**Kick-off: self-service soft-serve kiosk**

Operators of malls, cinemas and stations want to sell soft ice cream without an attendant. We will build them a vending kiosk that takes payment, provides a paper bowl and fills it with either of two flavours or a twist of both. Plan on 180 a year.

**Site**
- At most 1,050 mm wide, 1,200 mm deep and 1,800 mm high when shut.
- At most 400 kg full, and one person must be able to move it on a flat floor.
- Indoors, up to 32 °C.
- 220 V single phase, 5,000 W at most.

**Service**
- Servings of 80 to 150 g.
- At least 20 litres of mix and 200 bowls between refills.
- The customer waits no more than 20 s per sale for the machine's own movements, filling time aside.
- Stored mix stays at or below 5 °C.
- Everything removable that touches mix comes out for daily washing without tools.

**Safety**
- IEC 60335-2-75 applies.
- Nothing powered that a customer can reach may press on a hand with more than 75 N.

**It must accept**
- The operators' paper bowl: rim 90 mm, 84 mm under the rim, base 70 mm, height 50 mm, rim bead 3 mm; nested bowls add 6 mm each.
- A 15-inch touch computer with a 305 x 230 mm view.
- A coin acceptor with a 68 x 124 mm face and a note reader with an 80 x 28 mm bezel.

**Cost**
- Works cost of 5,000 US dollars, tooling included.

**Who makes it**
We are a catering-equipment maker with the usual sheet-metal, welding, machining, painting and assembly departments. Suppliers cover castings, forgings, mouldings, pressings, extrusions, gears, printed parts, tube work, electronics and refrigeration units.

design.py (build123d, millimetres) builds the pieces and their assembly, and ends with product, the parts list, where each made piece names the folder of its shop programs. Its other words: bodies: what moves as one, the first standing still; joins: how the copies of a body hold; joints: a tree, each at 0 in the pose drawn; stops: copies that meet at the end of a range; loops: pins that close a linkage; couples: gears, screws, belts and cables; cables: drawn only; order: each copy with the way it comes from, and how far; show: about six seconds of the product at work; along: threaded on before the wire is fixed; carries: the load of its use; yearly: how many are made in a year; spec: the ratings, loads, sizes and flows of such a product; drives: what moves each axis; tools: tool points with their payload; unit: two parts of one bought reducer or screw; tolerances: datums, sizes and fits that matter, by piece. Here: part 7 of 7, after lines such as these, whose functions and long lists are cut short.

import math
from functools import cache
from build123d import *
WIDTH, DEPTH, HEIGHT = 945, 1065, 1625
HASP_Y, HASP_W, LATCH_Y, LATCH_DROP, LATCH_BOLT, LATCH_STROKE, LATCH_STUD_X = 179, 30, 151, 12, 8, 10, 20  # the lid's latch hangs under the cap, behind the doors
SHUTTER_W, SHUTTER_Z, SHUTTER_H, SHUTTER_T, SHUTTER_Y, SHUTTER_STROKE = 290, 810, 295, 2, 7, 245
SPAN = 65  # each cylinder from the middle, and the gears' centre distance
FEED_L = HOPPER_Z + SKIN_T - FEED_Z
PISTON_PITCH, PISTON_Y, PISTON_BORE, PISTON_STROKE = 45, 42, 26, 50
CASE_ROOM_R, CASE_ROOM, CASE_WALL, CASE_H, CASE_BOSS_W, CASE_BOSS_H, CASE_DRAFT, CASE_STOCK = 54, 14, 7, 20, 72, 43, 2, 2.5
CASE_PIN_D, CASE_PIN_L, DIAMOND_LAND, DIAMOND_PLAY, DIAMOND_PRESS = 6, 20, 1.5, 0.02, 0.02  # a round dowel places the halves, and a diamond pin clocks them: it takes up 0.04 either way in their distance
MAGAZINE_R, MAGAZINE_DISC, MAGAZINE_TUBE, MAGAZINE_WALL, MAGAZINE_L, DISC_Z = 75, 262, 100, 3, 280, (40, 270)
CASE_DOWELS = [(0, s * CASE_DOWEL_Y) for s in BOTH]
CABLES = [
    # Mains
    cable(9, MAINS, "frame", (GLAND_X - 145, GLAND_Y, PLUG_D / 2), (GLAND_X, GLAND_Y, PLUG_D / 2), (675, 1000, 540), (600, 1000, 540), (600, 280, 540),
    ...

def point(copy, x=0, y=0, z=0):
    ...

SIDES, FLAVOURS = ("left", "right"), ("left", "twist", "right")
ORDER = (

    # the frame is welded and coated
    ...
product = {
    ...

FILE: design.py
    "tools": [{"on": "Magazine tube-3", "at": point("Magazine tube-3", MAGAZINE_TUBE / 2 - 1, 0, 20), "payload_kg": 0.35}],
    "cables": CABLES,
    "order": ORDER,
    "show": [{"move": {"bowl release": 360}, "seconds": 0.6}, {"move": {"bowl flap": 60}, "seconds": 0.4}, {"move": {"bowl flap": 0, "shutter": SHUTTER_STROKE}, "seconds": 1},
             {"move": {"twist valve": PISTON_STROKE, "beater motor": 1440, "lock": 90}, "seconds": 0.7}, {"move": {"right door": 105, "twist valve": 0}, "seconds": 0.9},
             {"move": {"left door": 105, "lid latch": LATCH_STROKE, "magazine": 90, "bowl release": 720}, "seconds": 1.2},
             {"move": {"lid": 80, "left valve": PISTON_STROKE, "right valve": PISTON_STROKE, "beater motor": 4320, "left stirrer": 360, "right stirrer": 360, "left paddle": 360, "right paddle": 360, "condenser fan": 1440, "magazine": 180}, "seconds": 1.4, "steady": True},
             {"move": {"left valve": 0, "right valve": 0, "shutter": 0, "lid latch": 0}, "seconds": 0.8}],
    "tolerances": {name: {"general": "ISO 2768-mK", "datums": [[SPAN, CASE_ROOM_R + 3, 0], *[[x, y, CASE_H / 4] for x, y in CASE_DOWELS]],  # the split, and the dowel holes that are reamed with the seats
                          "features": [{"at": [x, y, CASE_H / 4], "d": CASE_PIN_D, "size": "H7", "position": 0.02} for x, y in CASE_DOWELS]} for name in ("Gearbox front", "Gearbox rear")},
    "carries": [{"on": ["Left hopper-1", "Right hopper-1"], "newtons": 260}],
    "spec": {"size": [WIDTH, DEPTH, HEIGHT], "grams": 285000, "volts": 220, "watts": 5000,
             "flows": [{"of": "milk", "bar": 0.5, "in": point(f"Feed pipe-{k + 1}", z=FEED_L / 2), "out": point(f"Star nozzle-{2 * k + 1}", z=-9.5),
                        "open": {f"{side} valve": PISTON_STROKE}, "shut": {f"{side} valve": 0}, "bore": 8} for k, side in enumerate(SIDES)]},
}
